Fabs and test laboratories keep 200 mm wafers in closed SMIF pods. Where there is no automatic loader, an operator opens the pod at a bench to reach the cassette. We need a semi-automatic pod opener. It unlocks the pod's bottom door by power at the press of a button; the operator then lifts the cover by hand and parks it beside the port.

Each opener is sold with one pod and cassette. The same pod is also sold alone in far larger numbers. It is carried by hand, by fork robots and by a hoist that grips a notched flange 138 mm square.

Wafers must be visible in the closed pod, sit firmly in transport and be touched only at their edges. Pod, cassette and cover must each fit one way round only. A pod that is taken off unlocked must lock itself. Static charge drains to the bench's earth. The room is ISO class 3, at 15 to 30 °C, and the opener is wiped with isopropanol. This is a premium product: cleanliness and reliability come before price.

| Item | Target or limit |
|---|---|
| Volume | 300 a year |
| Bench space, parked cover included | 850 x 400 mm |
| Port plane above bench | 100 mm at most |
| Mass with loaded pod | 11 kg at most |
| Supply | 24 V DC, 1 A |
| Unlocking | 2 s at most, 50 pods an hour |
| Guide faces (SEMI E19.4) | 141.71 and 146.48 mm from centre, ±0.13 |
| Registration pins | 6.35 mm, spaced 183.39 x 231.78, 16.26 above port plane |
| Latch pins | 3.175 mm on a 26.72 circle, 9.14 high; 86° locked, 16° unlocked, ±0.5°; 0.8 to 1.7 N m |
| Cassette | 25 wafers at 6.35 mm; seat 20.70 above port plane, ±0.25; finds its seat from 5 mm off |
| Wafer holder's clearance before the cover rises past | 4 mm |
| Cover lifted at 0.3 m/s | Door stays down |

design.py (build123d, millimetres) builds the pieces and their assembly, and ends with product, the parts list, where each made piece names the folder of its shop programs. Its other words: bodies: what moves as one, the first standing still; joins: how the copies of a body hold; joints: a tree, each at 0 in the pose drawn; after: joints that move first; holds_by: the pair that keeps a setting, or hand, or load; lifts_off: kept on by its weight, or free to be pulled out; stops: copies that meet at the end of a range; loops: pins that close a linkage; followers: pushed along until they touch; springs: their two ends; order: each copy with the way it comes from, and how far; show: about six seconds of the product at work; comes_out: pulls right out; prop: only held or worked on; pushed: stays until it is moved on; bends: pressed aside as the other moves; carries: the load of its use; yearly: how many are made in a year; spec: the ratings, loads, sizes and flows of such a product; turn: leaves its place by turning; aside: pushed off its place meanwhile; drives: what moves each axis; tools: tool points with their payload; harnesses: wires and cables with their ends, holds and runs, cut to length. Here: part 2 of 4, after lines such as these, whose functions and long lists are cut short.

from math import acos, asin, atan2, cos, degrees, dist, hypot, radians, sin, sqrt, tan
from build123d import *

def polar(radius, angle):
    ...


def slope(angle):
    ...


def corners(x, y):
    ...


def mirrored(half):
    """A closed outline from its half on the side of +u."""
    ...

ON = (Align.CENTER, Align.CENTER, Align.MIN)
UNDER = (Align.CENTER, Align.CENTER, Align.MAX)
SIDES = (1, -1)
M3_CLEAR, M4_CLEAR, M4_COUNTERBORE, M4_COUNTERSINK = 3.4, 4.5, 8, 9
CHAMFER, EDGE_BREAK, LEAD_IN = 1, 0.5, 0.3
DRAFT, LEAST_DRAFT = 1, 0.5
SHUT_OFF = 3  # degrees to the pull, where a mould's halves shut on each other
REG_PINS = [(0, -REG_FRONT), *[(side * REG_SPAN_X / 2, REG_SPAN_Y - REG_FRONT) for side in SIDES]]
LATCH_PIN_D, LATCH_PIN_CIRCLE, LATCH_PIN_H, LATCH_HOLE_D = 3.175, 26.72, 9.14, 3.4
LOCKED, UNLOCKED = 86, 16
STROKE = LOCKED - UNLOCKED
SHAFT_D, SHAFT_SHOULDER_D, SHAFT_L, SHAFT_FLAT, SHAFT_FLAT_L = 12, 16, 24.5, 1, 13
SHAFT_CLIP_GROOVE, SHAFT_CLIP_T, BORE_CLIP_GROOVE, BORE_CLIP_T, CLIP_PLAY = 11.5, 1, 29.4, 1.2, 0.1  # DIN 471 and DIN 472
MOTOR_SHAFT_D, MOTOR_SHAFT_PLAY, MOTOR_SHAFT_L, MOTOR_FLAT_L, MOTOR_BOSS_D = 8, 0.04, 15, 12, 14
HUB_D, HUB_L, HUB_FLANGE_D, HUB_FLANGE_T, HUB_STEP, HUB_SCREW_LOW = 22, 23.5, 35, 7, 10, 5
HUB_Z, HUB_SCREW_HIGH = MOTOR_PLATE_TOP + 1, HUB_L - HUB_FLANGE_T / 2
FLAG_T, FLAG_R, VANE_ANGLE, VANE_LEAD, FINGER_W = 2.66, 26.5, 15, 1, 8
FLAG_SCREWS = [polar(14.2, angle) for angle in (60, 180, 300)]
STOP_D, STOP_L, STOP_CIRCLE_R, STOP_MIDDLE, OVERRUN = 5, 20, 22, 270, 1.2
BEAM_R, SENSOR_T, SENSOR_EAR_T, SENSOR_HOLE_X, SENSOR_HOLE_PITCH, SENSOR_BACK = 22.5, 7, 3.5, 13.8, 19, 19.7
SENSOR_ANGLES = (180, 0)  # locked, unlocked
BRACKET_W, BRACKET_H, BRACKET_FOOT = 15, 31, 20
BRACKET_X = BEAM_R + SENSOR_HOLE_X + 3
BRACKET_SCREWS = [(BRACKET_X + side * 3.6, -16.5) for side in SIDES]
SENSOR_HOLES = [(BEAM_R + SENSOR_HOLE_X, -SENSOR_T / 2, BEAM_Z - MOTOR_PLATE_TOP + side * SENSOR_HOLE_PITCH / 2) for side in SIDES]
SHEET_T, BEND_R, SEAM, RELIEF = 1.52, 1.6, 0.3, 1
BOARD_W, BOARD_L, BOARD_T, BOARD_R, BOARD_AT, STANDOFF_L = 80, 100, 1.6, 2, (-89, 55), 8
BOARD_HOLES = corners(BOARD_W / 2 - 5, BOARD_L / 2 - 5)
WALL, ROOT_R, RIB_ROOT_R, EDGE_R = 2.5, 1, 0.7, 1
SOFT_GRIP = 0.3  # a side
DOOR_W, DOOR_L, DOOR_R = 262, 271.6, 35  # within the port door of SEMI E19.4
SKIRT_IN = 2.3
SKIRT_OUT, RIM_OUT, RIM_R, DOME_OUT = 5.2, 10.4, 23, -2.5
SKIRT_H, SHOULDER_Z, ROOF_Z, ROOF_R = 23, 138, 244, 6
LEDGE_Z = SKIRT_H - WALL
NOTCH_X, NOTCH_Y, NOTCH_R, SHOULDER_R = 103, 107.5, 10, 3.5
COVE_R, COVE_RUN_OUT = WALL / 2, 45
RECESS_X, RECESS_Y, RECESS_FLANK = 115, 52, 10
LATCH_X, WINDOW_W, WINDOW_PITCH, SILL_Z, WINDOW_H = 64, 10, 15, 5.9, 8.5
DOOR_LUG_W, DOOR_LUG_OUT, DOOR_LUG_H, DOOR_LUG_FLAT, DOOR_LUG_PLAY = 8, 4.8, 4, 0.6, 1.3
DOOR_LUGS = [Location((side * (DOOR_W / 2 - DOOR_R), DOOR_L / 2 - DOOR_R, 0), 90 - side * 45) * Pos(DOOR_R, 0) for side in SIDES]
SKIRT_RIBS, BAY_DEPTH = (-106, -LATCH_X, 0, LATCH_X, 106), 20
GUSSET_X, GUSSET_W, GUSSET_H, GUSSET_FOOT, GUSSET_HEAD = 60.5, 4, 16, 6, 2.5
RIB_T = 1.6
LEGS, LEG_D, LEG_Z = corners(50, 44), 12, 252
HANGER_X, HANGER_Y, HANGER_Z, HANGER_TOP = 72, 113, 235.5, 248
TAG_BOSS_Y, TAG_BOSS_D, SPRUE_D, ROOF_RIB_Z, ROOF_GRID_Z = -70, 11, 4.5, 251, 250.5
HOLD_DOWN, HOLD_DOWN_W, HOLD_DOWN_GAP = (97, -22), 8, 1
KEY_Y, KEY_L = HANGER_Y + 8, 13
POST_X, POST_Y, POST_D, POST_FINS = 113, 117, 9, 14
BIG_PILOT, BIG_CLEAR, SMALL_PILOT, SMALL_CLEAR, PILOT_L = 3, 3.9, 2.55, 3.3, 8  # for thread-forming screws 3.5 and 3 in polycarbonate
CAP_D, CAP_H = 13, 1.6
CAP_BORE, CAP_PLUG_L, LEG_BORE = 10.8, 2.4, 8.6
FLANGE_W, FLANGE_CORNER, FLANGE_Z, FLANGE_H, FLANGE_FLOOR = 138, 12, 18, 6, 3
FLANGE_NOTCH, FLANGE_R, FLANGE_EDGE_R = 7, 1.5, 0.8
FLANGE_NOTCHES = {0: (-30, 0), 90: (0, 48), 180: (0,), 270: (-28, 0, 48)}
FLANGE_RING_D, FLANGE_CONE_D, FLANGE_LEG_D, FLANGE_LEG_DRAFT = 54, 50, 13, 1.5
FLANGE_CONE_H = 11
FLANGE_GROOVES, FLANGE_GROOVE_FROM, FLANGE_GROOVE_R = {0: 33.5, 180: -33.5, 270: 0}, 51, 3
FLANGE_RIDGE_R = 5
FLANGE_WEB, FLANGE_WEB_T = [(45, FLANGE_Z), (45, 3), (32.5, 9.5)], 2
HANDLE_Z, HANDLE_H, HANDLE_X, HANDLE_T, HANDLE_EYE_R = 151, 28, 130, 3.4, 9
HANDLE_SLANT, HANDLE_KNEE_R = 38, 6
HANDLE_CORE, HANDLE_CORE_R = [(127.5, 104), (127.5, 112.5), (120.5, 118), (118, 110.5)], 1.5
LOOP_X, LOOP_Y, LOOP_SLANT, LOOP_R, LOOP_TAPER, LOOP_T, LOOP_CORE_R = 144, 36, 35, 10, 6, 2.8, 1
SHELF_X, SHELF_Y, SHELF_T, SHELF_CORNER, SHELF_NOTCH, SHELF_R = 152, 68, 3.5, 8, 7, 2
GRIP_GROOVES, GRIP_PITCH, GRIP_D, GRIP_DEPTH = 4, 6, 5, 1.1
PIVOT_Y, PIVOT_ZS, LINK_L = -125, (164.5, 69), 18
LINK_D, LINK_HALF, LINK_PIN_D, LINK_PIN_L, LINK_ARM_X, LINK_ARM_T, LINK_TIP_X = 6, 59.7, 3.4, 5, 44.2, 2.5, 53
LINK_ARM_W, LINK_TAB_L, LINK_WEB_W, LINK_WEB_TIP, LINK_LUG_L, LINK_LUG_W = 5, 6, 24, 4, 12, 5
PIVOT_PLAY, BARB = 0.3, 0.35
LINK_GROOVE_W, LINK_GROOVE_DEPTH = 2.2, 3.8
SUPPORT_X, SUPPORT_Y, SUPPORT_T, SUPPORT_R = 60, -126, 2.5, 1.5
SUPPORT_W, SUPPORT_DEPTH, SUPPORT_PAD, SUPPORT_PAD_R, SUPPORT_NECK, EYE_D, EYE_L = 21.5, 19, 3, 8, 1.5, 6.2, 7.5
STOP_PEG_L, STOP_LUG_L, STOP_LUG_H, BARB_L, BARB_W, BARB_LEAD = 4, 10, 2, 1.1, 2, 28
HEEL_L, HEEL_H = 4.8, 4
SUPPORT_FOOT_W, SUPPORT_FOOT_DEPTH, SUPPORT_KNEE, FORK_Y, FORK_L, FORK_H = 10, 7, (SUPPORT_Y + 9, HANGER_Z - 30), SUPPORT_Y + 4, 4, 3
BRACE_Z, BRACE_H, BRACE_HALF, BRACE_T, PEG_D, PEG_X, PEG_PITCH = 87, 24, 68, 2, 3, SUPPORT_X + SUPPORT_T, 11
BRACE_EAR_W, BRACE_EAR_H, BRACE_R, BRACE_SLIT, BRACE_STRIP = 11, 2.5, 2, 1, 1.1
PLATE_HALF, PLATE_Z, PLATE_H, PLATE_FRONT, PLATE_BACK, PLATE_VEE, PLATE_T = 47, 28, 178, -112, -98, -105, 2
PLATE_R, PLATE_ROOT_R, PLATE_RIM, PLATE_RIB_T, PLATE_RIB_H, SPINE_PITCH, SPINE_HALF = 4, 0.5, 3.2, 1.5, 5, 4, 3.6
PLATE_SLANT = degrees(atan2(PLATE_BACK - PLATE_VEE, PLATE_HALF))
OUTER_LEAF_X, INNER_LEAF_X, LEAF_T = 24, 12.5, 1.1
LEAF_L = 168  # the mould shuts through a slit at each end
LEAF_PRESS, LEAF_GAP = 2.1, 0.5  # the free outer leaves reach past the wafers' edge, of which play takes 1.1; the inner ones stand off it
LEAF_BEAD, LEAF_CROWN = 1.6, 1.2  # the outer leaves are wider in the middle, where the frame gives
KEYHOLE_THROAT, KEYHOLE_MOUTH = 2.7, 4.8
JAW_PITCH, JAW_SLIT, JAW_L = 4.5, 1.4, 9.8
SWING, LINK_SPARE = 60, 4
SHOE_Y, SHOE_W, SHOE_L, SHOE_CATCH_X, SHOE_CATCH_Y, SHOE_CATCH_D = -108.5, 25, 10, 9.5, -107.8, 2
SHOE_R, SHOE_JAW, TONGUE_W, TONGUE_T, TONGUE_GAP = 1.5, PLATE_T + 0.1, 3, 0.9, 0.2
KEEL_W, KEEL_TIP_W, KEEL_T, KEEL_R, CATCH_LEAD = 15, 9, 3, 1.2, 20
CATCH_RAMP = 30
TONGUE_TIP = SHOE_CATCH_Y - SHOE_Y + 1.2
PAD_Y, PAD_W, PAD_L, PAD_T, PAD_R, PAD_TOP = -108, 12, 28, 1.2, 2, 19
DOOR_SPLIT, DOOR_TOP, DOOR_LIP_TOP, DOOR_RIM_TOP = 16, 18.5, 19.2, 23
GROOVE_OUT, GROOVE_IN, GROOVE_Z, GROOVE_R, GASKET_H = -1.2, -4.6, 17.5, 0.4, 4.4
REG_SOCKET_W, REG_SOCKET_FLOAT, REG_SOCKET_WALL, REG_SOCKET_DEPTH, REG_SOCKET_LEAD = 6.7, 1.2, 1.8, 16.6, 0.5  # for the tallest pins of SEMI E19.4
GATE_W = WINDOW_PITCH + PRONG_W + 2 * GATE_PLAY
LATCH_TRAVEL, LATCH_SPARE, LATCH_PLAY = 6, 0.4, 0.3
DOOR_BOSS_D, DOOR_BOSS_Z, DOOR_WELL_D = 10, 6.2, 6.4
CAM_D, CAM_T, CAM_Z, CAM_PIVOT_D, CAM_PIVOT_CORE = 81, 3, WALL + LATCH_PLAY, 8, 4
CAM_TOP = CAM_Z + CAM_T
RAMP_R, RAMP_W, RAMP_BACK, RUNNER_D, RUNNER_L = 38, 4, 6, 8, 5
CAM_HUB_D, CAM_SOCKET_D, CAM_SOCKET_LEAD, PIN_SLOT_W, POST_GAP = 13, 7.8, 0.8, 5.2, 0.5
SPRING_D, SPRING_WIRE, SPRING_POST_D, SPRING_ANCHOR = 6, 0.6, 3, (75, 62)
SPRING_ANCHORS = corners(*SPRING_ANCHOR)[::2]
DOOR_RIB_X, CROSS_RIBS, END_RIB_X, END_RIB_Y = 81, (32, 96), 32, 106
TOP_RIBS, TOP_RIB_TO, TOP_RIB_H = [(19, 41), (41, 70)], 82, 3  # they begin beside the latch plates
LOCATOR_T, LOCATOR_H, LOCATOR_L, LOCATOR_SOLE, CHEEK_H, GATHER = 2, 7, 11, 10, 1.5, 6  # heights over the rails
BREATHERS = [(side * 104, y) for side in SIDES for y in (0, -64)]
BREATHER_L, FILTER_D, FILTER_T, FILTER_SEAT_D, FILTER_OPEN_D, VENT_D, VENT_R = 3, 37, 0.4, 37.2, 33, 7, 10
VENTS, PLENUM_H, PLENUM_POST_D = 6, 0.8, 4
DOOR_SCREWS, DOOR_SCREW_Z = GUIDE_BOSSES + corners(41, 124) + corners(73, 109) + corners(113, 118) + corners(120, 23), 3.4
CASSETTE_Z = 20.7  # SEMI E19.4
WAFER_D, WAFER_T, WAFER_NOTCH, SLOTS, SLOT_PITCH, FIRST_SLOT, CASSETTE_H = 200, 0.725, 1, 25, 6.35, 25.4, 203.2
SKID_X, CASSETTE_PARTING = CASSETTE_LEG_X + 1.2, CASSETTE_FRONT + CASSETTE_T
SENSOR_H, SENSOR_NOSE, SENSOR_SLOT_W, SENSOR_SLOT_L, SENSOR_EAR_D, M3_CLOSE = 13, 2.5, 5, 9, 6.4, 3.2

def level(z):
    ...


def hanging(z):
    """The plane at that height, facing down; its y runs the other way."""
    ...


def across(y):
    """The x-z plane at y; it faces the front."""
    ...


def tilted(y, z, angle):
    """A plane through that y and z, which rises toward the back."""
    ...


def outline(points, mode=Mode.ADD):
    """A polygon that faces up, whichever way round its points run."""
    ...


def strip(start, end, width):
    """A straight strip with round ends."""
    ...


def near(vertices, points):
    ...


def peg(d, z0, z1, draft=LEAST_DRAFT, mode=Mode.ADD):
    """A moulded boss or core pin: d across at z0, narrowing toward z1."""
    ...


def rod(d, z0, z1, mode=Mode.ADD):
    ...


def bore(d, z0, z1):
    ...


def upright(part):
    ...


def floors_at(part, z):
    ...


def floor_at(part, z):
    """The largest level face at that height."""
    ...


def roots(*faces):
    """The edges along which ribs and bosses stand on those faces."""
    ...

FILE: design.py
def make_drive_hub():
    with BuildPart() as hub:
        rod(HUB_D, 0, HUB_L)
        rod(HUB_FLANGE_D, HUB_L - HUB_FLANGE_T, HUB_L)
        bore(MOTOR_SHAFT_D, 0, HUB_L)
        bore(SHAFT_D, HUB_STEP, HUB_L)
        chamfer(hub.edges().group_by(Axis.Z)[0] + hub.edges().group_by(Axis.Z)[-1], LEAD_IN)
        with Locations(*FLAG_SCREWS):  # M3
            bore(3, HUB_L - HUB_FLANGE_T, HUB_L)
        with Locations(*[Location((0, 0, z), (0, 90, 0)) for z in (HUB_SCREW_LOW, HUB_SCREW_HIGH)]):  # M4 set screws, on the shafts' flats
            bore(4, 0, HUB_FLANGE_D)
    return hub.part


def make_flag():
    """Two vanes for the fork sensors and a finger between the stop pins; x lies along the latch pins."""
    vanes = (SENSOR_ANGLES[0] - LOCKED + VANE_LEAD - VANE_ANGLE, SENSOR_ANGLES[1] - UNLOCKED - VANE_LEAD)
    with BuildPart() as flag:
        with BuildSketch():
            Circle(HUB_FLANGE_D / 2 + 1.5)
            for start in vanes:
                outline([(0, 0), polar(2 * FLAG_R, start), polar(2 * FLAG_R, start + VANE_ANGLE)])
            Rectangle(2 * FLAG_R, FINGER_W, rotation=STOP_MIDDLE + STROKE / 2 - LOCKED, align=(Align.MIN, Align.CENTER))
            Circle(FLAG_R, mode=Mode.INTERSECT)
            Circle(HUB_D / 2 + 0.15, mode=Mode.SUBTRACT)
            with Locations(*FLAG_SCREWS):
                Circle(M3_CLEAR / 2, mode=Mode.SUBTRACT)
        extrude(amount=FLAG_T)
    return flag.part


def make_sensor_bracket():
    """Its origin is on the latch axis; the slots set the angle at which the sensor switches."""
    with BuildPart() as bracket:
        with BuildSketch(Plane.YZ.offset(BRACKET_X)) as section:
            heel, crook = (-SENSOR_T / 2, 0), (-SENSOR_T / 2 - SHEET_T, SHEET_T)
            outline([heel, (heel[0], BRACKET_H), (crook[0], BRACKET_H), crook, (heel[0] - BRACKET_FOOT, SHEET_T), (heel[0] - BRACKET_FOOT, 0)])
            fillet(near(section.vertices(), [crook]), BEND_R)
            fillet(near(section.vertices(), [heel]), BEND_R + SHEET_T)
        extrude(amount=BRACKET_W / 2, both=True)
        with BuildSketch():
            with Locations(*BRACKET_SCREWS):
                SlotCenterToCenter(3, M3_CLEAR, rotation=90)
        extrude(amount=SHEET_T, mode=Mode.SUBTRACT)
        with Locations(*[Location(place, (90, 0, 0)) for place in SENSOR_HOLES]):
            bore(M3_CLOSE, 0, SHEET_T)
    return bracket.part


def make_control_board():
    with BuildPart() as board:
        with BuildSketch():
            RectangleRounded(BOARD_W, BOARD_L, BOARD_R)
            with Locations(*BOARD_HOLES):
                Circle(M3_CLOSE / 2, mode=Mode.SUBTRACT)
        extrude(amount=BOARD_T)
    return board.part


# ---------------------------------------------------------------- Pod: shell, flange and handles

def door_plan(z, out=0, hollow=None):
    """The door's outline at height z, stepped out by out; with hollow."""
    with BuildSketch(level(z)) as plan:
        RectangleRounded(DOOR_W + 2 * out, DOOR_L + 2 * out, DOOR_R + out)
        if hollow is not None:
            RectangleRounded(DOOR_W + 2 * hollow, DOOR_L + 2 * hollow, DOOR_R + hollow, mode=Mode.SUBTRACT)
    return plan.sketch


def flared(z0, z1, out):
    """A block of the door's outline, stepped out by out at its top, with draft and a rounded lower edge."""
    with BuildPart() as block:
        extrude(door_plan(z0, out), z1 - z0)
        draft(upright(block), level(z1), -DRAFT)
        fillet(block.edges().group_by(Axis.Z)[0], ROOT_R)
    return block.part


def rib(plane, half, thickness):
    """A moulded rib about that plane, from half its outline; it thins away from its root, the first point."""
    root, tip = half[0][1], half[-1][1]
    with BuildPart() as blade:
        with BuildSketch(plane):
            outline(mirrored(half))
        extrude(amount=thickness / 2, both=True)
        draft(upright(blade), level(root), DRAFT if tip > root else -DRAFT)
    return blade.part


def dome(inset):
    """The shell above its skirt, solid: a rounded box, whose upper part has notched corners and a finger recess in each side."""
    foot, shoulder, roof, waist = SKIRT_H - inset, SHOULDER_Z - inset, ROOF_Z - inset, SHOULDER_Z - 2 * SHOULDER_R
    out = DOME_OUT - inset - (waist - foot) * slope(DRAFT)
    x, y = DOOR_W / 2 + out, DOOR_L / 2 + out
    shift = inset * slope(45 / 2)
    hollows = [(RECESS_X - inset, RECESS_Y + shift), (NOTCH_X - inset, NOTCH_Y - inset)]
    ridges = [(x, RECESS_Y + RECESS_FLANK + shift), (x, NOTCH_Y - inset), (NOTCH_X - inset, y)]
    quarter = [hollows[0], ridges[0], ridges[1], hollows[1], ridges[2]]
    with BuildPart() as solid:
        extrude(door_plan(foot, DOME_OUT - inset), shoulder - foot, taper=DRAFT)
        fillet(solid.edges().group_by(Axis.Z)[-1], SHOULDER_R - inset)
        with BuildSketch(level(waist)) as plan:
            outline(mirrored([(u, -v) for u, v in quarter[::-1]] + quarter))
            fillet(near(plan.vertices(), [p for at in ridges for p in corners(*at)]), NOTCH_R - inset)
            fillet(near(plan.vertices(), [p for at in hollows for p in corners(*at)]), NOTCH_R + inset)
        extrude(amount=roof - waist, taper=DRAFT)
        fillet(solid.edges().group_by(Axis.Z)[-1], ROOF_R - inset)
        with BuildPart() as coves:  # they blend the upper walls into the shoulders, and run out at the shoulders' rounded edge
            extrude(plan.sketch, roof - waist, taper=DRAFT)
            extrude(door_plan(shoulder, RIM_OUT), -WALL)
            fillet(roots(floor_at(coves, shoulder)), COVE_R + inset)
            extrude(door_plan(shoulder, out - SHOULDER_R - (shoulder - waist) * slope(DRAFT)), 2 * WALL, taper=COVE_RUN_OUT, mode=Mode.INTERSECT)
    return solid.part


def door_room(height):
    """The inside of the shell's skirt, solid, with a notch for each of the door's lugs."""
    with BuildPart() as room:
        extrude(door_plan(0, SKIRT_IN + LEDGE_Z * slope(DRAFT)), height, taper=DRAFT)
        fillet(room.edges().group_by(Axis.Z)[-1], WALL / 4)
        with BuildSketch(), Locations(*DOOR_LUGS):
            RectangleRounded(2 * (DOOR_LUG_OUT + DOOR_LUG_PLAY + RIB_ROOT_R), DOOR_LUG_W + 2 * DOOR_LUG_PLAY, RIB_ROOT_R)
        extrude(amount=DOOR_LUG_H + DOOR_LUG_PLAY, taper=DRAFT)
    return room.part


def shell_skirt():
    """The skirt, solid: two flanges with ribbed bays between them; it fits the guides of SEMI E19.4."""
    with BuildPart() as skirt:
        with BuildSketch():
            RectangleRounded(DOOR_W + 2 * RIM_OUT, DOOR_L + 2 * RIM_OUT, RIM_R)
        extrude(amount=SKIRT_H)
        fillet(skirt.edges().group_by(Axis.Z)[-1], EDGE_R)
        with BuildSketch(*[Plane.YZ.rotated((0, 0, turn)).offset(-size / 2 - RIM_OUT) for turn, size in zip((0, 90, 180, 270), 2 * (DOOR_W, DOOR_L))]) as bays:
            with Locations((0, SKIRT_H / 2)):
                Rectangle(DOOR_L + 3 * RIM_OUT, SKIRT_H - 2 * WALL)
                with Locations(*[(u, 0) for u in SKIRT_RIBS]):
                    Rectangle(WALL, SKIRT_H, mode=Mode.SUBTRACT)
            fillet(bays.vertices(), ROOT_R)
        extrude(amount=BAY_DEPTH, taper=DRAFT, mode=Mode.SUBTRACT)
        extrude(door_plan(WALL / 2, SKIRT_OUT), SKIRT_H - WALL)
        fillet(skirt.edges(Select.NEW), RIB_ROOT_R)
    return skirt.part


def shell_roof():
    """The skin of the roof, with the ribs and bosses that stand on it."""
    leg_x, leg_y = LEGS[0]
    skin = (2 * HANGER_X + LEG_D + WALL, 2 * HANGER_Y + LEG_D + WALL)
    with BuildPart() as roof:
        with BuildSketch(level(ROOF_Z)):
            with GridLocations(0, 2 * leg_y, 1, 2):
                Rectangle(2 * HANGER_X, RIB_T)
            with GridLocations(2 * leg_x, 0, 2, 1):
                Rectangle(RIB_T, 2 * leg_y)
            with Locations((0, (TAG_BOSS_Y - leg_y) / 2)):
                Rectangle(RIB_T, -TAG_BOSS_Y - leg_y)
        extrude(amount=ROOF_GRID_Z - ROOF_Z)
        draft(upright(roof), level(ROOF_Z), DRAFT)
        with GridLocations(2 * HANGER_X, 0, 2, 1):
            add(rib(Plane.YZ, [(HANGER_Y, ROOF_Z), (HANGER_Y, HANGER_TOP - 1), (leg_y, ROOF_RIB_Z)], RIB_T))
        with Locations(*LEGS):
            peg(LEG_D, ROOF_Z, LEG_Z)
            peg(BIG_PILOT, LEG_Z, LEG_Z - PILOT_L, mode=Mode.SUBTRACT)
        with Locations((0, TAG_BOSS_Y)):
            peg(TAG_BOSS_D, ROOF_Z, ROOF_RIB_Z)
            peg(TAG_BOSS_D - 2 * RIB_T, ROOF_RIB_Z, ROOF_Z, mode=Mode.SUBTRACT)
        with Locations(*corners(HANGER_X, HANGER_Y)):
            peg(LEG_D, ROOF_Z, HANGER_TOP)
            peg(LEG_D - 2 * RIB_T, HANGER_TOP, HANGER_Z + PILOT_L + RIB_T, mode=Mode.SUBTRACT)
        with Locations((0, 0, ROOF_Z)):
            Box(*skin, WALL / 2, align=UNDER)
        peg(SPRUE_D, ROOF_Z, LEG_Z, DRAFT)  # the stub of the sprue, under the flange
        fillet([e for e in floors_at(roof, ROOF_Z).edges() if abs(e.center().X) < skin[0] / 2 - 0.01 and abs(e.center().Y) < skin[1] / 2 - 0.01], RIB_ROOT_R)
    return roof.part


def shell_post():
    """A finned post for a handle, on the shoulder of a corner."""
    with BuildPart() as post:
        with BuildSketch(level(SHOULDER_Z - WALL)):
            Rectangle(POST_FINS, RIB_T)
            Rectangle(RIB_T, POST_FINS)
        extrude(amount=HANDLE_Z - SHOULDER_Z + WALL, taper=LEAST_DRAFT)
        peg(POST_D, SHOULDER_Z - WALL, HANDLE_Z)
        fillet(post.edges(Select.NEW).filter_by(Plane.XY, reverse=True), RIB_ROOT_R)
        peg(BIG_PILOT, HANDLE_Z, SHOULDER_Z + EDGE_BREAK, mode=Mode.SUBTRACT)
    return post.part


def shell_room():
    """The room for door and cassette, with eight windows for the latch tips; bosses, keys and fins hang into it from the roof."""
    ceiling = ROOF_Z - WALL
    ledge = CASSETTE_Z + CASSETTE_H - (HOLD_DOWN[1] - CASSETTE_PARTING) * slope(LEAST_DRAFT)
    with BuildPart() as room:
        add(dome(WALL))
        with BuildPart(mode=Mode.SUBTRACT):
            with BuildSketch(hanging(ceiling)):  # a key keeps the retainer's support from turning on its boss
                with Locations((HANGER_X, KEY_Y)):
                    Rectangle(RIB_T, KEY_L)
            extrude(amount=ceiling - HANGER_Z, taper=LEAST_DRAFT)
            with Locations((HANGER_X, -HANGER_Y)):
                peg(POST_D, ceiling, HANGER_Z)
            with BuildSketch(hanging(ceiling)):  # a fin keeps the cassette from jumping out of its cradle
                with Locations((HOLD_DOWN[0], -HOLD_DOWN[1])):
                    Rectangle(HOLD_DOWN_W, WALL)
            extrude(amount=ceiling - ledge - HOLD_DOWN_GAP, taper=DRAFT)
            mirror(about=Plane.YZ)
        fillet(roots(floor_at(room, ceiling)), RIB_ROOT_R)
        with BuildPart():
            add(door_room(LEDGE_Z))
            with Locations(*[(side * LATCH_X, 0, SILL_Z) for side in SIDES]), GridLocations(WINDOW_PITCH, 0, 2, 1):
                Box(WINDOW_W, 2 * DOOR_L, WINDOW_H, align=ON)
            with Locations(*[(side * HANGER_X, -HANGER_Y) for side in SIDES]):
                peg(BIG_PILOT, HANGER_Z, HANGER_Z + PILOT_L)
    return room.part


def make_shell():
    wall_y = DOOR_L / 2 + DOME_OUT
    gussets = rib(Plane.YZ, [(wall_y + GUSSET_FOOT, SKIRT_H), (wall_y + GUSSET_HEAD, SKIRT_H + GUSSET_H)], GUSSET_W)
    with BuildPart() as shell:
        add([shell_skirt(), dome(0)])
        fillet(roots(floor_at(shell, SKIRT_H)), ROOT_R)
        with GridLocations(2 * GUSSET_X, 0, 2, 1):
            add(gussets)
        with Locations(*corners(POST_X, POST_Y)):
            add(shell_post())
        add(shell_roof())
        add(shell_room(), mode=Mode.SUBTRACT)
    return shell.part


def flange_plan(z, inset):
    half, slant = FLANGE_W / 2, inset / cos(radians(45))
    with BuildSketch(level(z)) as plan:
        Rectangle(FLANGE_W - 2 * inset, FLANGE_W - 2 * inset)
        with Locations(*corners(half, half)):
            RegularPolygon(FLANGE_CORNER + slant, 4, mode=Mode.SUBTRACT)
        with Locations(*[Rot(0, 0, turn) * Pos(half, v) for turn, notches in FLANGE_NOTCHES.items() for v in notches]):
            RegularPolygon(FLANGE_NOTCH + slant, 4, mode=Mode.SUBTRACT)
        fillet(plan.vertices(), FLANGE_R)
    return plan.sketch


def make_robot_flange():
    """Stands on its four legs at z = 0; the notches, the cone and the three grooves under it locate a hoist's gripper."""
    floor, top = FLANGE_Z + FLANGE_FLOOR, FLANGE_Z + FLANGE_H
    with BuildPart() as flange:
        extrude(flange_plan(FLANGE_Z, 0), FLANGE_H)
        draft(upright(flange), level(FLANGE_Z), DRAFT)
        with BuildPart(mode=Mode.SUBTRACT) as tray:  # the tray between its rim and its ring, less the ridges over the grooves
            extrude(flange_plan(floor, WALL), top - floor)
            draft(upright(tray), level(top), -DRAFT)
            peg(FLANGE_RING_D, floor, top, DRAFT, Mode.SUBTRACT)
            fillet(tray.edges().group_by(Axis.Z)[0], ROOT_R)
            add(flange_grooves(FLANGE_RIDGE_R), mode=Mode.SUBTRACT)
        fillet(flange.edges().group_by(Axis.Z)[-1], FLANGE_EDGE_R)
        peg(FLANGE_CONE_D - 2 * FLANGE_H + 2 * WALL / cos(radians(45)), FLANGE_Z, top - FLANGE_CONE_H - WALL / 2, 45)
        for side in SIDES:
            add(rib(across(side * LEGS[0][1]), FLANGE_WEB, FLANGE_WEB_T))
        with Locations(*LEGS):
            peg(FLANGE_LEG_D, FLANGE_Z, 0, FLANGE_LEG_DRAFT)
        fillet(roots(floor_at(flange, FLANGE_Z)), RIB_ROOT_R)
        add(flange_grooves(FLANGE_GROOVE_R), mode=Mode.SUBTRACT)
        peg(FLANGE_CONE_D, top, top - FLANGE_CONE_H, 45, Mode.SUBTRACT)
        bore(FLANGE_CONE_D - 2 * FLANGE_CONE_H, 0, top)
        with Locations(*LEGS):
            peg(CAP_BORE, floor, floor - CAP_PLUG_L - CLIP_PLAY, mode=Mode.SUBTRACT)
            peg(LEG_BORE, floor, WALL, mode=Mode.SUBTRACT)
            fillet(flange.edges(Select.LAST).group_by(Axis.Z)[0], RIB_ROOT_R)
            bore(BIG_CLEAR, 0, WALL)
    return flange.part


def flange_grooves(radius):
    with BuildPart() as grooves:
        with Locations(*[Rot(0, 0, turn) * Location((FLANGE_GROOVE_FROM + FLANGE_GROOVE_R, v, FLANGE_Z), (0, 90, 0)) for turn, v in FLANGE_GROOVES.items()]):
            rod(2 * radius, 0, FLANGE_W / 4)
            Sphere(radius)
    return grooves.part


def handle_slant():
    """The slanted face at the handle's rear end, where it touches the eye; x runs toward the bar."""
    out = Vector(*polar(1, 90 - HANDLE_SLANT))
    return Plane(Vector(POST_X, POST_Y) + out * HANDLE_EYE_R, x_dir=polar(1, -HANDLE_SLANT), z_dir=out)


def handle_loop(inset):
    """The tapered loop in the handle's middle, solid."""
    start = HANDLE_X - 2 * LOOP_R
    half = [(x, LOOP_Y - inset / cos(radians(LOOP_SLANT)) - (x - HANDLE_X) * slope(LOOP_SLANT)) for x in (start, LOOP_X - inset)]
    with BuildPart() as loop:
        with BuildSketch() as plan:
            outline(half + [(x, -y) for x, y in reversed(half)])
            fillet(plan.vertices().group_by(Axis.X)[-1], LOOP_R - inset)
        extrude(amount=HANDLE_H)
        draft(upright(loop), Plane.XY, LOOP_TAPER)
        split(bisect_by=Plane((HANDLE_X - (HANDLE_T - inset) / 2 - EDGE_BREAK, 0, 0), z_dir=(1, 0, -slope(DRAFT))))
    return loop.part


def make_handle():
    """The handle on the side of +x; its origin lies under the shell's axis."""
    slant, eye, inner = handle_slant(), Vector(POST_X, POST_Y), HANDLE_X - HANDLE_T
    knee = (HANDLE_X, slant.origin.Y - (HANDLE_X - slant.origin.X) * slope(HANDLE_SLANT))
    root, crook = (POST_X, POST_Y - HANDLE_EYE_R), (inner, POST_Y - HANDLE_EYE_R)
    eyes = [(POST_X, side * POST_Y) for side in SIDES]
    shelf = [(SHELF_Y, inner + HANDLE_T / 2), (SHELF_Y, SHELF_X - SHELF_CORNER), (SHELF_Y - SHELF_CORNER, SHELF_X), (SHELF_NOTCH, SHELF_X), (0, SHELF_X - SHELF_NOTCH)]
    with BuildPart() as handle:
        with BuildSketch() as plan:  # the bar; its ends reach round into the shell's corners
            with BuildLine():
                Polyline((HANDLE_X, 0), knee, slant.origin)
                ThreePointArc(slant.origin, eye - Vector(HANDLE_EYE_R, 0), root)
                Polyline(root, crook, (inner, 0))
                mirror(about=Plane.XZ)
            make_face()
            fillet(near(plan.vertices(), corners(*knee)), HANDLE_KNEE_R)
            fillet(near(plan.vertices(), corners(*crook)), NOTCH_R)
        extrude(amount=HANDLE_H)
        draft(upright(handle), Plane.XY, LEAST_DRAFT)
        add(handle_loop(0))
        fillet([e for e in handle.edges(Select.NEW) if e.bounding_box().size.Z > HANDLE_H / 2], ROOT_R)
        fillet(floor_at(handle, HANDLE_H).outer_wire().edges(), EDGE_R)
        with BuildPart() as ledge:  # the shelf that a robot's fork lifts, with its centring notch
            with BuildSketch() as lip:
                outline([(x, y) for y, x in mirrored(shelf)])
                fillet(lip.vertices().filter_by_position(Axis.X, HANDLE_X, SHELF_X), SHELF_R)
            extrude(amount=SHELF_T)
            draft(upright(ledge), Plane.XY, DRAFT)
            fillet(ledge.edges().group_by(Axis.Z)[-1].filter_by_position(Axis.X, HANDLE_X, SHELF_X), EDGE_R)
        fillet(handle.edges(Select.NEW).filter_by(Plane.XY).group_by(Axis.Z)[-1], RIB_ROOT_R)
        with BuildPart(mode=Mode.SUBTRACT) as hollow:
            add(handle_loop(LOOP_T))
            fillet([e for e in hollow.faces().sort_by(Axis.X)[0].edges() if e.bounding_box().size.Z > HANDLE_H / 2], LOOP_CORE_R)
        with BuildPart(mode=Mode.SUBTRACT) as pockets:  # the ends are cored from below
            with BuildSketch() as pocket:
                outline(HANDLE_CORE)
                fillet(pocket.vertices(), HANDLE_CORE_R)
            extrude(amount=HANDLE_H - WALL)
            draft(upright(pockets), Plane.XY, LEAST_DRAFT)
            fillet(pockets.edges().group_by(Axis.Z)[-1], ROOT_R)
            mirror(about=Plane.XZ)
        with BuildPart(mode=Mode.SUBTRACT):  # grooves for the fingers across the slanted ends
            with BuildSketch(Plane(slant.origin + slant.z_dir * (GRIP_D / 2 - GRIP_DEPTH) + (0, 0, HANDLE_H / 2), x_dir=(0, 0, 1), z_dir=slant.x_dir)):
                with GridLocations(GRIP_PITCH, 0, GRIP_GROOVES, 1):
                    Circle(GRIP_D / 2)
            extrude(amount=HANDLE_H, both=True)
            mirror(about=Plane.XZ)
        with Locations(*eyes):
            peg(CAP_BORE, HANDLE_H, WALL, mode=Mode.SUBTRACT)
        fillet(handle.edges(Select.LAST).group_by(Axis.Z)[0], ROOT_R)
        with Locations(*eyes):
            bore(BIG_CLEAR, 0, WALL)
    return handle.part

def make_screw_cap():
    """A soft plug, drawn free; its ring grips and seals the screw's well."""
    neck = CAP_BORE / 2 - CLIP_PLAY
    plug = [(neck, 0), (neck, -CAP_PLUG_L / 6), (CAP_BORE / 2 + SOFT_GRIP, -CAP_PLUG_L / 3), (CAP_BORE / 2 + SOFT_GRIP, -CAP_PLUG_L / 2), (neck, -CAP_PLUG_L)]
    with BuildPart() as cap:
        with BuildSketch(Plane.XZ):
            with BuildLine():
                crown = TangentArc((0, CAP_H), (CAP_D / 2, 0.5), tangent=(1, 0))
                Polyline(crown @ 1, (CAP_D / 2, 0), *plug, (0, -CAP_PLUG_L), crown @ 0)
            make_face()
        revolve(axis=Axis.Z)
        peg(CAP_BORE - 2 * RIB_T, -CAP_PLUG_L, 0, mode=Mode.SUBTRACT)
    return cap.part


# ---------------------------------------------------------------- Pod: wafer retainer

def make_right_support():
    """Hangs from a boss of the roof; it shares the shell's origin."""
    upper, lower = PIVOT_ZS
    foot, back, behind, end = lower + SUPPORT_T, SUPPORT_Y + SUPPORT_DEPTH, SUPPORT_Y + SUPPORT_T, SUPPORT_X + SUPPORT_W
    pad, parting = HANGER_Z - SUPPORT_PAD - (HANGER_X - PEG_X) * slope(LEAST_DRAFT), Plane.YZ.offset(PEG_X)
    with BuildPart() as support:
        with BuildSketch(parting):  # the front web, and the pad for the screw
            outline([(SUPPORT_Y, foot), (behind, foot), (behind, pad), (back, pad), (back, HANGER_Z), (SUPPORT_Y, HANGER_Z)])
        extrude(amount=end - PEG_X)
        draft([f for f in support.faces() if abs(f.normal_at().X) < 0.5 and f.normal_at().Z < 0.5], parting, LEAST_DRAFT)
        fillet(support.edges().sort_by_distance((end, back, HANGER_Z - SUPPORT_PAD / 2))[0], SUPPORT_PAD_R)
        with BuildSketch(across(SUPPORT_Y)):
            outline([(SUPPORT_X + SUPPORT_FOOT_W, foot), (end - SUPPORT_NECK, pad - SUPPORT_NECK - EDGE_BREAK), (end, pad - EDGE_BREAK), (end, foot)])
        extrude(amount=-SUPPORT_T, mode=Mode.SUBTRACT)
        with BuildSketch(parting):  # the inner web
            outline([(SUPPORT_Y, foot), (SUPPORT_Y + SUPPORT_FOOT_DEPTH, foot), SUPPORT_KNEE, (back, pad), (back, HANGER_Z), (SUPPORT_Y, HANGER_Z)])
        extrude(amount=-SUPPORT_T)
        fillet(support.edges().sort_by_distance((PEG_X, behind, upper))[0], RIB_ROOT_R)
        corner = support.edges().filter_by(Axis.Z).sort_by_distance((SUPPORT_X, SUPPORT_Y, upper))[0]
        fillet([corner, *support.edges().group_by(Axis.Z)[-1]], SUPPORT_R)
        with Locations((HANGER_X, FORK_Y, HANGER_Z)):  # a fork for the roof's key
            with GridLocations(RIB_T + SUPPORT_T + 0.2, 0, 2, 1):
                Box(SUPPORT_T, FORK_L, FORK_H, align=ON)
        with Locations((HANGER_X, -HANGER_Y)):
            peg(BIG_CLEAR, HANGER_Z, pad - 1, mode=Mode.SUBTRACT)
        with BuildSketch(parting) as lug:  # a lug under the upper eye carries its stop peg
            with Locations((SUPPORT_Y + SUPPORT_R, upper)):
                Rectangle(SUPPORT_R + STOP_LUG_H, STOP_LUG_L, align=Align.MAX)
            fillet(lug.vertices().group_by(Axis.Y)[0].sort_by(Axis.X)[0], SUPPORT_R)
        extrude(amount=-SUPPORT_T)
        with BuildSketch(parting), Locations((PIVOT_Y - HEEL_L / 2, lower)):  # this heel and the upper eye pass the leaves' push to the shell's wall
            SlotOverall(HEEL_L, HEEL_H)
        extrude(amount=-SUPPORT_T)
        for z, length in ((upper, EYE_L), (lower, LINK_PIN_L)):  # the eyes of the links
            with Locations(Location((SUPPORT_X, PIVOT_Y, z), (0, 90, 0))):
                rod(EYE_D, 0, SUPPORT_T)
                peg(EYE_D, SUPPORT_T, length, DRAFT)
                peg(LINK_PIN_D + PIVOT_PLAY + 0.05, 0, LINK_PIN_L, mode=Mode.SUBTRACT)
        gap = (LINK_ARM_W + PEG_D) / 2
        with Locations(Pos(SUPPORT_X, PIVOT_Y, upper) * Rot(-SWING, 0, 0) * Location((0, gap, -gap), (0, 90, 0)),
                       Pos(SUPPORT_X, PIVOT_Y, lower) * Rot(LINK_SPARE, 0, 0) * Location((0, LINK_TAB_L - 1, gap), (0, 90, 0))):  # pegs that stop the links, hanging and just past level
            rod(PEG_D, 0, SUPPORT_T)
            peg(PEG_D, 0, -STOP_PEG_L)
        with Locations(*[Location((PEG_X, SUPPORT_Y, BRACE_Z + side * PEG_PITCH / 2), (90, 0, 0)) for side in SIDES]):
            rod(PEG_D, -SUPPORT_R, BRACE_T + BARB_L)
        ledge = (PEG_D + CLIP_PLAY) / 2 + BARB
        with BuildSketch(*[level(BRACE_Z + side * PEG_PITCH / 2) for side in SIDES]):  # each peg is barbed on its outer side
            with Locations((PEG_X, SUPPORT_Y - BRACE_T)):
                outline([(0, 0), (ledge, 0), (ledge - BARB_L * slope(BARB_LEAD), -BARB_L), (0, -BARB_L)])
        extrude(amount=BARB_W / 2, both=True)
    return support.part


def make_left_support():
    with BuildPart() as support:
        add(make_right_support())
        mirror(about=Plane.YZ, mode=Mode.REPLACE)
    return support.part


def make_retainer_link():
    """A bar along x that turns in the supports; its two arms carry the plate."""
    with BuildPart() as link:
        with Locations(Rot(0, 90, 0)):
            rod(LINK_D, 0, LINK_HALF)
            rod(LINK_PIN_D, 0, LINK_HALF + LINK_PIN_L)
            with Locations((0, LINK_L)):
                rod(LINK_PIN_D, LINK_ARM_X, LINK_TIP_X)
        with BuildSketch(Plane.YZ.offset(LINK_ARM_X)):
            with Locations((LINK_L / 2, 0)):
                SlotCenterToCenter(LINK_L, LINK_ARM_W)
        extrude(amount=-LINK_ARM_T)
        with BuildSketch(Plane.YZ.offset(LINK_HALF)):
            with Locations((LINK_TAB_L / 2, 0)):
                SlotCenterToCenter(LINK_TAB_L, LINK_ARM_W)
        extrude(amount=-LINK_ARM_T)
        with BuildSketch():
            outline([(LINK_ARM_X - LINK_ARM_T / 2, 0), (LINK_ARM_X - LINK_ARM_T / 2, LINK_L), (LINK_ARM_X - LINK_WEB_TIP, LINK_L), (LINK_ARM_X - LINK_WEB_W, 0)])
            Rectangle(LINK_LUG_L / 2, LINK_LUG_W, align=Align.MIN)  # the lug in its middle
        extrude(amount=RIB_T / 2, both=True)
        mirror(about=Plane.YZ)
        with BuildSketch(level(-LINK_D / 2)):  # the bar is cored from below
            SlotOverall(2 * (LINK_HALF - LINK_ARM_T), LINK_GROOVE_W)
        extrude(amount=LINK_GROOVE_DEPTH, taper=2 * DRAFT, mode=Mode.SUBTRACT)
        fillet(link.edges(Select.LAST).group_by(Axis.Z)[-1], RIB_ROOT_R)
    return link.part


def plate_body(inset):
    """The retainer plate without its leaves, solid; its back is a shallow V."""
    with BuildPart() as body:
        with BuildSketch(Plane((0, PLATE_FRONT, PLATE_H / 2), x_dir=(1, 0, 0), z_dir=(0, 1, 0))):
            RectangleRounded(2 * (PLATE_HALF - inset), PLATE_H - 2 * inset, PLATE_R - inset)
        extrude(amount=PLATE_BACK - PLATE_FRONT + 1, taper=LEAST_DRAFT)
        with BuildSketch():
            outline(mirrored([(PLATE_HALF, PLATE_FRONT), (PLATE_HALF, PLATE_BACK - inset), (0, PLATE_VEE - inset)]))
        extrude(amount=PLATE_H, mode=Mode.INTERSECT)
        fillet([e for e in body.edges() if e.bounding_box().min.Y > PLATE_FRONT + 1 and abs(e.center().X) > 1], PLATE_T + ROOT_R - inset)
    return body.part


def plate_back(x):
    """The y of the retainer plate's back at x."""
    return PLATE_VEE + x * slope(PLATE_SLANT)


def leaf_lines():
    """Root and tip of the inner and of the outer leaf on the side of +x, free."""
    leaves = ((SPINE_HALF - LEAF_T, INNER_LEAF_X, LEAF_T / 2 + LEAF_GAP), (PLATE_HALF - PLATE_RIM + LEAF_T, OUTER_LEAF_X, LEAF_BEAD / 2 - LEAF_PRESS))
    return [((root, plate_back(root) - PLATE_T / 2), (tip, -sqrt((WAFER_D / 2 + gap) ** 2 - tip ** 2))) for root, tip, gap in leaves]


def make_retainer_plate():
    """A frame with a spine and four leaves, in one moulding; z = 0 is its underside, over the shell's axis.
    The outer leaves, drawn free, spring against the wafers and hold them home; the inner ones stop them in a knock."""
    pin_y, pane = PIVOT_Y + LINK_L, PLATE_HALF - PLATE_RIM - SPINE_HALF
    inner, (root, tip) = leaf_lines()
    with BuildPart() as plate:
        add(plate_body(0))
        add(plate_body(PLATE_T), mode=Mode.SUBTRACT)
        with BuildSketch(across(PLATE_VEE - PLATE_T / 2)):  # the spine
            with Locations(*[(side * SPINE_PITCH / 2, PLATE_H / 2) for side in SIDES]):
                Rectangle(PLATE_RIB_T, PLATE_H - PLATE_T)
        extrude(amount=PLATE_RIB_H, taper=LEAST_DRAFT)
        fillet(plate.edges(Select.NEW).filter_by(Axis.X, reverse=True), PLATE_ROOT_R)
        with BuildSketch(Plane((0, PLATE_VEE - PLATE_T, PLATE_H / 2), x_dir=(1, 0, 0), z_dir=(0, 1, 0))):  # the back is open on both sides of the spine
            with GridLocations(2 * SPINE_HALF + pane, 0, 2, 1):
                RectangleRounded(pane, PLATE_H - 2 * PLATE_RIM, ROOT_R)
        extrude(amount=PLATE_BACK - PLATE_FRONT, taper=-LEAST_DRAFT, mode=Mode.SUBTRACT)
        with BuildPart():  # the leaves
            with BuildSketch(level(PLATE_H / 2)):
                strip(*inner, LEAF_T)
            extrude(amount=LEAF_L / 2, both=True)
            blade = Plane((*root, PLATE_H / 2), x_dir=(0, 0, 1), z_dir=Vector(0, 0, 1).cross(Vector(tip) - Vector(root)))
            with BuildSketch(blade):
                with BuildLine():
                    edge = SagittaArc((-LEAF_L / 2, dist(root, tip)), (LEAF_L / 2, dist(root, tip)), LEAF_CROWN)
                    Polyline(edge @ 0, (-LEAF_L / 2, 0), (LEAF_L / 2, 0), edge @ 1)
                make_face()
            extrude(amount=LEAF_T / 2, both=True)
            with BuildSketch(level((PLATE_H - LEAF_L) / 2)), Locations(tip):  # a round bead meets the wafers
                Circle(LEAF_BEAD / 2)
            sweep(path=blade * edge, normal=(0, 0, 1))
            mirror(about=Plane.YZ)
        with BuildSketch(*[Plane.YZ.offset(side * PLATE_HALF) for side in SIDES]):  # the links' pins snap in from the front
            with Locations(*[(pin_y, z - PLATE_Z) for z in PIVOT_ZS]):
                Circle((LINK_PIN_D + PIVOT_PLAY) / 2)
                outline([(y, z) for z, y in mirrored([(KEYHOLE_THROAT / 2, 0), (KEYHOLE_MOUTH / 2, PLATE_FRONT - pin_y)])])
                with Locations((PLATE_FRONT - pin_y, 0)), GridLocations(0, JAW_PITCH, 1, 3):  # slits let the two jaws spring
                    SlotOverall(2 * JAW_L, JAW_SLIT)
        extrude(amount=2 * PLATE_T, both=True, mode=Mode.SUBTRACT)
        with Locations(*[(side * SHOE_CATCH_X, SHOE_CATCH_Y) for side in SIDES]):
            bore(SHOE_CATCH_D, 0, PLATE_T + 0.5)
    return plate.part


def make_retainer_brace():
    with BuildPart() as brace:
        with BuildSketch() as plan:
            outline(mirrored([(BRACE_HALF, -BRACE_H / 2), (BRACE_HALF, BRACE_H / 2), (BRACE_HALF - BRACE_EAR_W, BRACE_H / 2),
                              (BRACE_HALF - BRACE_EAR_W - 2 * BRACE_EAR_H, BRACE_H / 2 - BRACE_EAR_H)]))
            fillet(plan.vertices(), BRACE_R)
            with GridLocations(2 * PEG_X, 0, 2, 1):  # the strip outside each slot springs over the barbs of a support's pegs
                SlotCenterToCenter(PEG_PITCH, PEG_D, rotation=90, mode=Mode.SUBTRACT)
            with GridLocations(2 * PEG_X + PEG_D + BRACE_STRIP + CLIP_PLAY, 0, 2, 1), GridLocations(BRACE_STRIP + BRACE_SLIT, 0, 2, 1):
                SlotOverall(BRACE_H - 2 * BRACE_R, BRACE_SLIT, rotation=90, mode=Mode.SUBTRACT)
        extrude(amount=BRACE_T)
    return brace.part


def tongue_windows():
    """The room under the foot's two tongues; the mould reaches it through the foot."""
    root = PLATE_FRONT - SHOE_Y
    with BuildPart() as windows:
        with Locations(*[(side * SHOE_CATCH_X, root, -WALL) for side in SIDES]):
            Box(TONGUE_W + 2 * TONGUE_GAP, TONGUE_TIP - root + TONGUE_GAP, WALL + SHOE_JAW, align=(Align.CENTER, Align.MIN, Align.MIN))
    return windows.part


def make_retainer_foot():
    """Hangs under the plate from z = 0; its round keel slides on the door's pad."""
    with BuildPart() as foot:
        with BuildSketch():
            RectangleRounded(SHOE_W, SHOE_L, SHOE_R)
        extrude(amount=-WALL)
        add(rib(Plane.XZ, [(KEEL_W / 2, -WALL), (KEEL_TIP_W / 2, PAD_TOP - PLATE_Z)], KEEL_T))
        fillet(foot.edges().group_by(Axis.Z)[0].filter_by(Axis.X), KEEL_R)
        with Locations(*[(side * SHOE_CATCH_X, -SHOE_L / 2) for side in SIDES]):  # two tongues clip over the plate's rim
            Box(TONGUE_W, TONGUE_TIP + SHOE_L / 2, SHOE_JAW + TONGUE_T, align=(Align.CENTER, Align.MIN, Align.MIN))
        add(tongue_windows(), mode=Mode.SUBTRACT)
        with BuildPart():  # each catch rides onto the rim on a ramp and holds with its steep side
            with Locations(*[(side * SHOE_CATCH_X, SHOE_CATCH_Y - SHOE_Y) for side in SIDES]):
                peg(SHOE_CATCH_D, SHOE_JAW, PLATE_T - BARB, CATCH_LEAD)
            split(bisect_by=tilted(SHOE_CATCH_Y - SHOE_Y + SHOE_CATCH_D / 2, SHOE_JAW, CATCH_RAMP))
    return foot.part


# ---------------------------------------------------------------- Pod: door

def arc_slot(radius, start, end, width):
    """An arc-shaped slot about the origin, between two angles."""
    with BuildSketch() as slot:
        with BuildLine(mode=Mode.PRIVATE) as line:
            CenterArc((0, 0), radius, start, end - start)
        SlotArc(line.wire(), width)
    return slot.sketch


def registration_slots(z, wall=0):
    """Three short slots, grown by wall; they point at the door's middle, so that the pins centre the door however it has shrunk."""
    with BuildSketch(level(z)) as slots:
        with Locations(*[Location((x, y, 0), degrees(atan2(y, x))) for x, y in REG_PINS]):
            SlotCenterToCenter(REG_SOCKET_FLOAT, REG_SOCKET_W + 2 * wall)
    return slots.sketch


def door_bays():
    """The room in the door's base, solid: ribs part the latch's bay from five bays along each side and one at each end."""
    web = RIB_T - 2 * (DOOR_SPLIT - WALL) * slope(DRAFT)
    with BuildPart() as bays:
        with BuildSketch(hanging(DOOR_SPLIT)) as plan:
            add(door_plan(0, -WALL))
            with GridLocations(2 * DOOR_RIB_X, 0, 2, 1):
                Rectangle(web, DOOR_L, mode=Mode.SUBTRACT)
            with Locations(*[place for y in CROSS_RIBS for place in corners(DOOR_W / 2, y)]):
                Rectangle(DOOR_W - 2 * DOOR_RIB_X, web, mode=Mode.SUBTRACT)
            with BuildSketch(mode=Mode.SUBTRACT), GridLocations(0, DOOR_L, 1, 2):
                Rectangle(2 * END_RIB_X, DOOR_L - 2 * END_RIB_Y)
                Rectangle(2 * (END_RIB_X - web), DOOR_L - 2 * (END_RIB_Y + web), mode=Mode.SUBTRACT)
            fillet(plan.vertices().filter_by(lambda v: abs(v.X) < DOOR_RIB_X + web or abs(v.Y) < CROSS_RIBS[-1] + web), RIB_T)
        extrude(amount=DOOR_SPLIT - WALL, taper=DRAFT)
        fillet(bays.edges().group_by(Axis.Z)[0], ROOT_R)
        with BuildSketch(hanging(DOOR_SPLIT)):
            add(door_plan(0, -WALL))
        extrude(amount=TOP_RIB_H, taper=DRAFT)
    return bays.part


def over_lugs():
    """The room over the door's lugs, solid; the wall is flatted there, with its draft the other way."""
    with BuildPart() as room:
        with BuildSketch(level(DOOR_LUG_H)), Locations(*DOOR_LUGS), Locations((-DOOR_LUG_FLAT, 0)):
            Rectangle(2 * DOOR_LUG_OUT, 2.5 * DOOR_LUG_W, align=(Align.MIN, Align.CENTER))
        extrude(amount=DOOR_SPLIT - DOOR_LUG_H, taper=-LEAST_DRAFT)
    return room.part


def door_gates():
    """The four gates for the latch tips, solid; their jambs lean, as the mould shuts there."""
    sill = SILL_Z - LATCH_PLAY
    with BuildPart() as gates:
        with BuildSketch(Plane.XZ) as gate:
            with Locations(*[(side * LATCH_X, sill) for side in SIDES]):
                outline(mirrored([(GATE_W / 2, 0), (GATE_W / 2 + DOOR_SPLIT * slope(SHUT_OFF), DOOR_SPLIT)]))
            fillet(gate.vertices().group_by(Axis.Y)[0], RIB_ROOT_R)
        extrude(amount=DOOR_L, both=True)
    return gates.part


def make_door_base():
    """Its underside meets the port of SEMI E19.4: three registration sockets, and two slots for the latch pins."""
    with BuildPart() as base:
        add(flared(0, DOOR_SPLIT, 0))
        add(door_bays(), mode=Mode.SUBTRACT)
        fillet(roots(floor_at(base, DOOR_SPLIT)), RIB_ROOT_R)
        with BuildSketch(), Locations(*DOOR_LUGS):  # a shell that is turned about stands on these lugs and can't be locked; they lie within the port door's outline
            with Locations((DOOR_LUG_OUT, 0)):
                RectangleRounded(DOOR_LUG_OUT + WALL - EDGE_BREAK, DOOR_LUG_W, EDGE_BREAK, align=(Align.MAX, Align.CENTER))
        extrude(amount=DOOR_LUG_H, taper=-DRAFT)
        add(over_lugs(), mode=Mode.SUBTRACT)
        add(door_gates(), mode=Mode.SUBTRACT)
        with Locations(*BREATHERS):  # a tube presses each filter's ring onto its membrane
            peg(FILTER_OPEN_D + 2 * RIB_T + EDGE_BREAK, WALL, DOOR_SPLIT - BREATHER_L)
            peg(FILTER_OPEN_D + LEAD_IN, DOOR_SPLIT - BREATHER_L, WALL, mode=Mode.SUBTRACT)
        extrude(registration_slots(WALL, REG_SOCKET_WALL), DOOR_SPLIT - WALL, taper=LEAST_DRAFT)
        with Locations(*DOOR_SCREWS):
            peg(DOOR_BOSS_D, WALL, DOOR_BOSS_Z)
        peg(CAM_PIVOT_D, WALL, DOOR_SPLIT - POST_GAP)
        with Locations(*SPRING_ANCHORS):
            peg(SPRING_POST_D + RIB_T, WALL, CAM_TOP)
            peg(SPRING_POST_D, CAM_TOP, DOOR_SPLIT - POST_GAP)
        fillet(roots(*floors_at(base, WALL)), RIB_ROOT_R)
        with Locations((0, 0, WALL)):  # a thrust ring under the cam's ramps
            add(ring(2 * RAMP_R + RIB_T, 2 * RAMP_R - RIB_T, CAM_Z - WALL))
        extrude(registration_slots(0), DOOR_SPLIT, taper=LEAST_DRAFT, mode=Mode.SUBTRACT)
        chamfer(roots(floor_at(base, 0)), REG_SOCKET_LEAD)
        with Locations(*DOOR_SCREWS):
            peg(DOOR_WELL_D, 0, DOOR_SCREW_Z, mode=Mode.SUBTRACT)
            fillet(base.edges(Select.LAST).group_by(Axis.Z)[-1], GROOVE_R)
            bore(SMALL_CLEAR, 0, DOOR_BOSS_Z)
        peg(CAM_PIVOT_CORE, 0, DOOR_SPLIT - WALL, mode=Mode.SUBTRACT)
        with Locations(*BREATHERS), PolarLocations(VENT_R, VENTS):  # the breathers' way out
            bore(VENT_D, 0, WALL)
        for turn in (0, 180):
            extrude(arc_slot(LATCH_PIN_CIRCLE / 2, UNLOCKED + turn, LOCKED + turn, PIN_SLOT_W), WALL, mode=Mode.SUBTRACT)
    return base.part


def locator(sole):
    """A rib whose slope leads an edge of the H-bar down to its cheek, at x = 0; a level sole lies before it."""
    crest = CASSETTE_Z + LOCATOR_H
    with BuildPart() as wedge:
        with BuildSketch(Plane.XZ):
            outline([(-sole, DOOR_TOP), (-sole, CASSETTE_Z), (0, CASSETTE_Z), (0, CASSETTE_Z + CHEEK_H), (GATHER, crest), (LOCATOR_L, crest), (LOCATOR_L, DOOR_TOP)])
        extrude(amount=LOCATOR_T / 2, both=True)
        draft(upright(wedge), level(CASSETTE_Z), DRAFT)
    return wedge.part
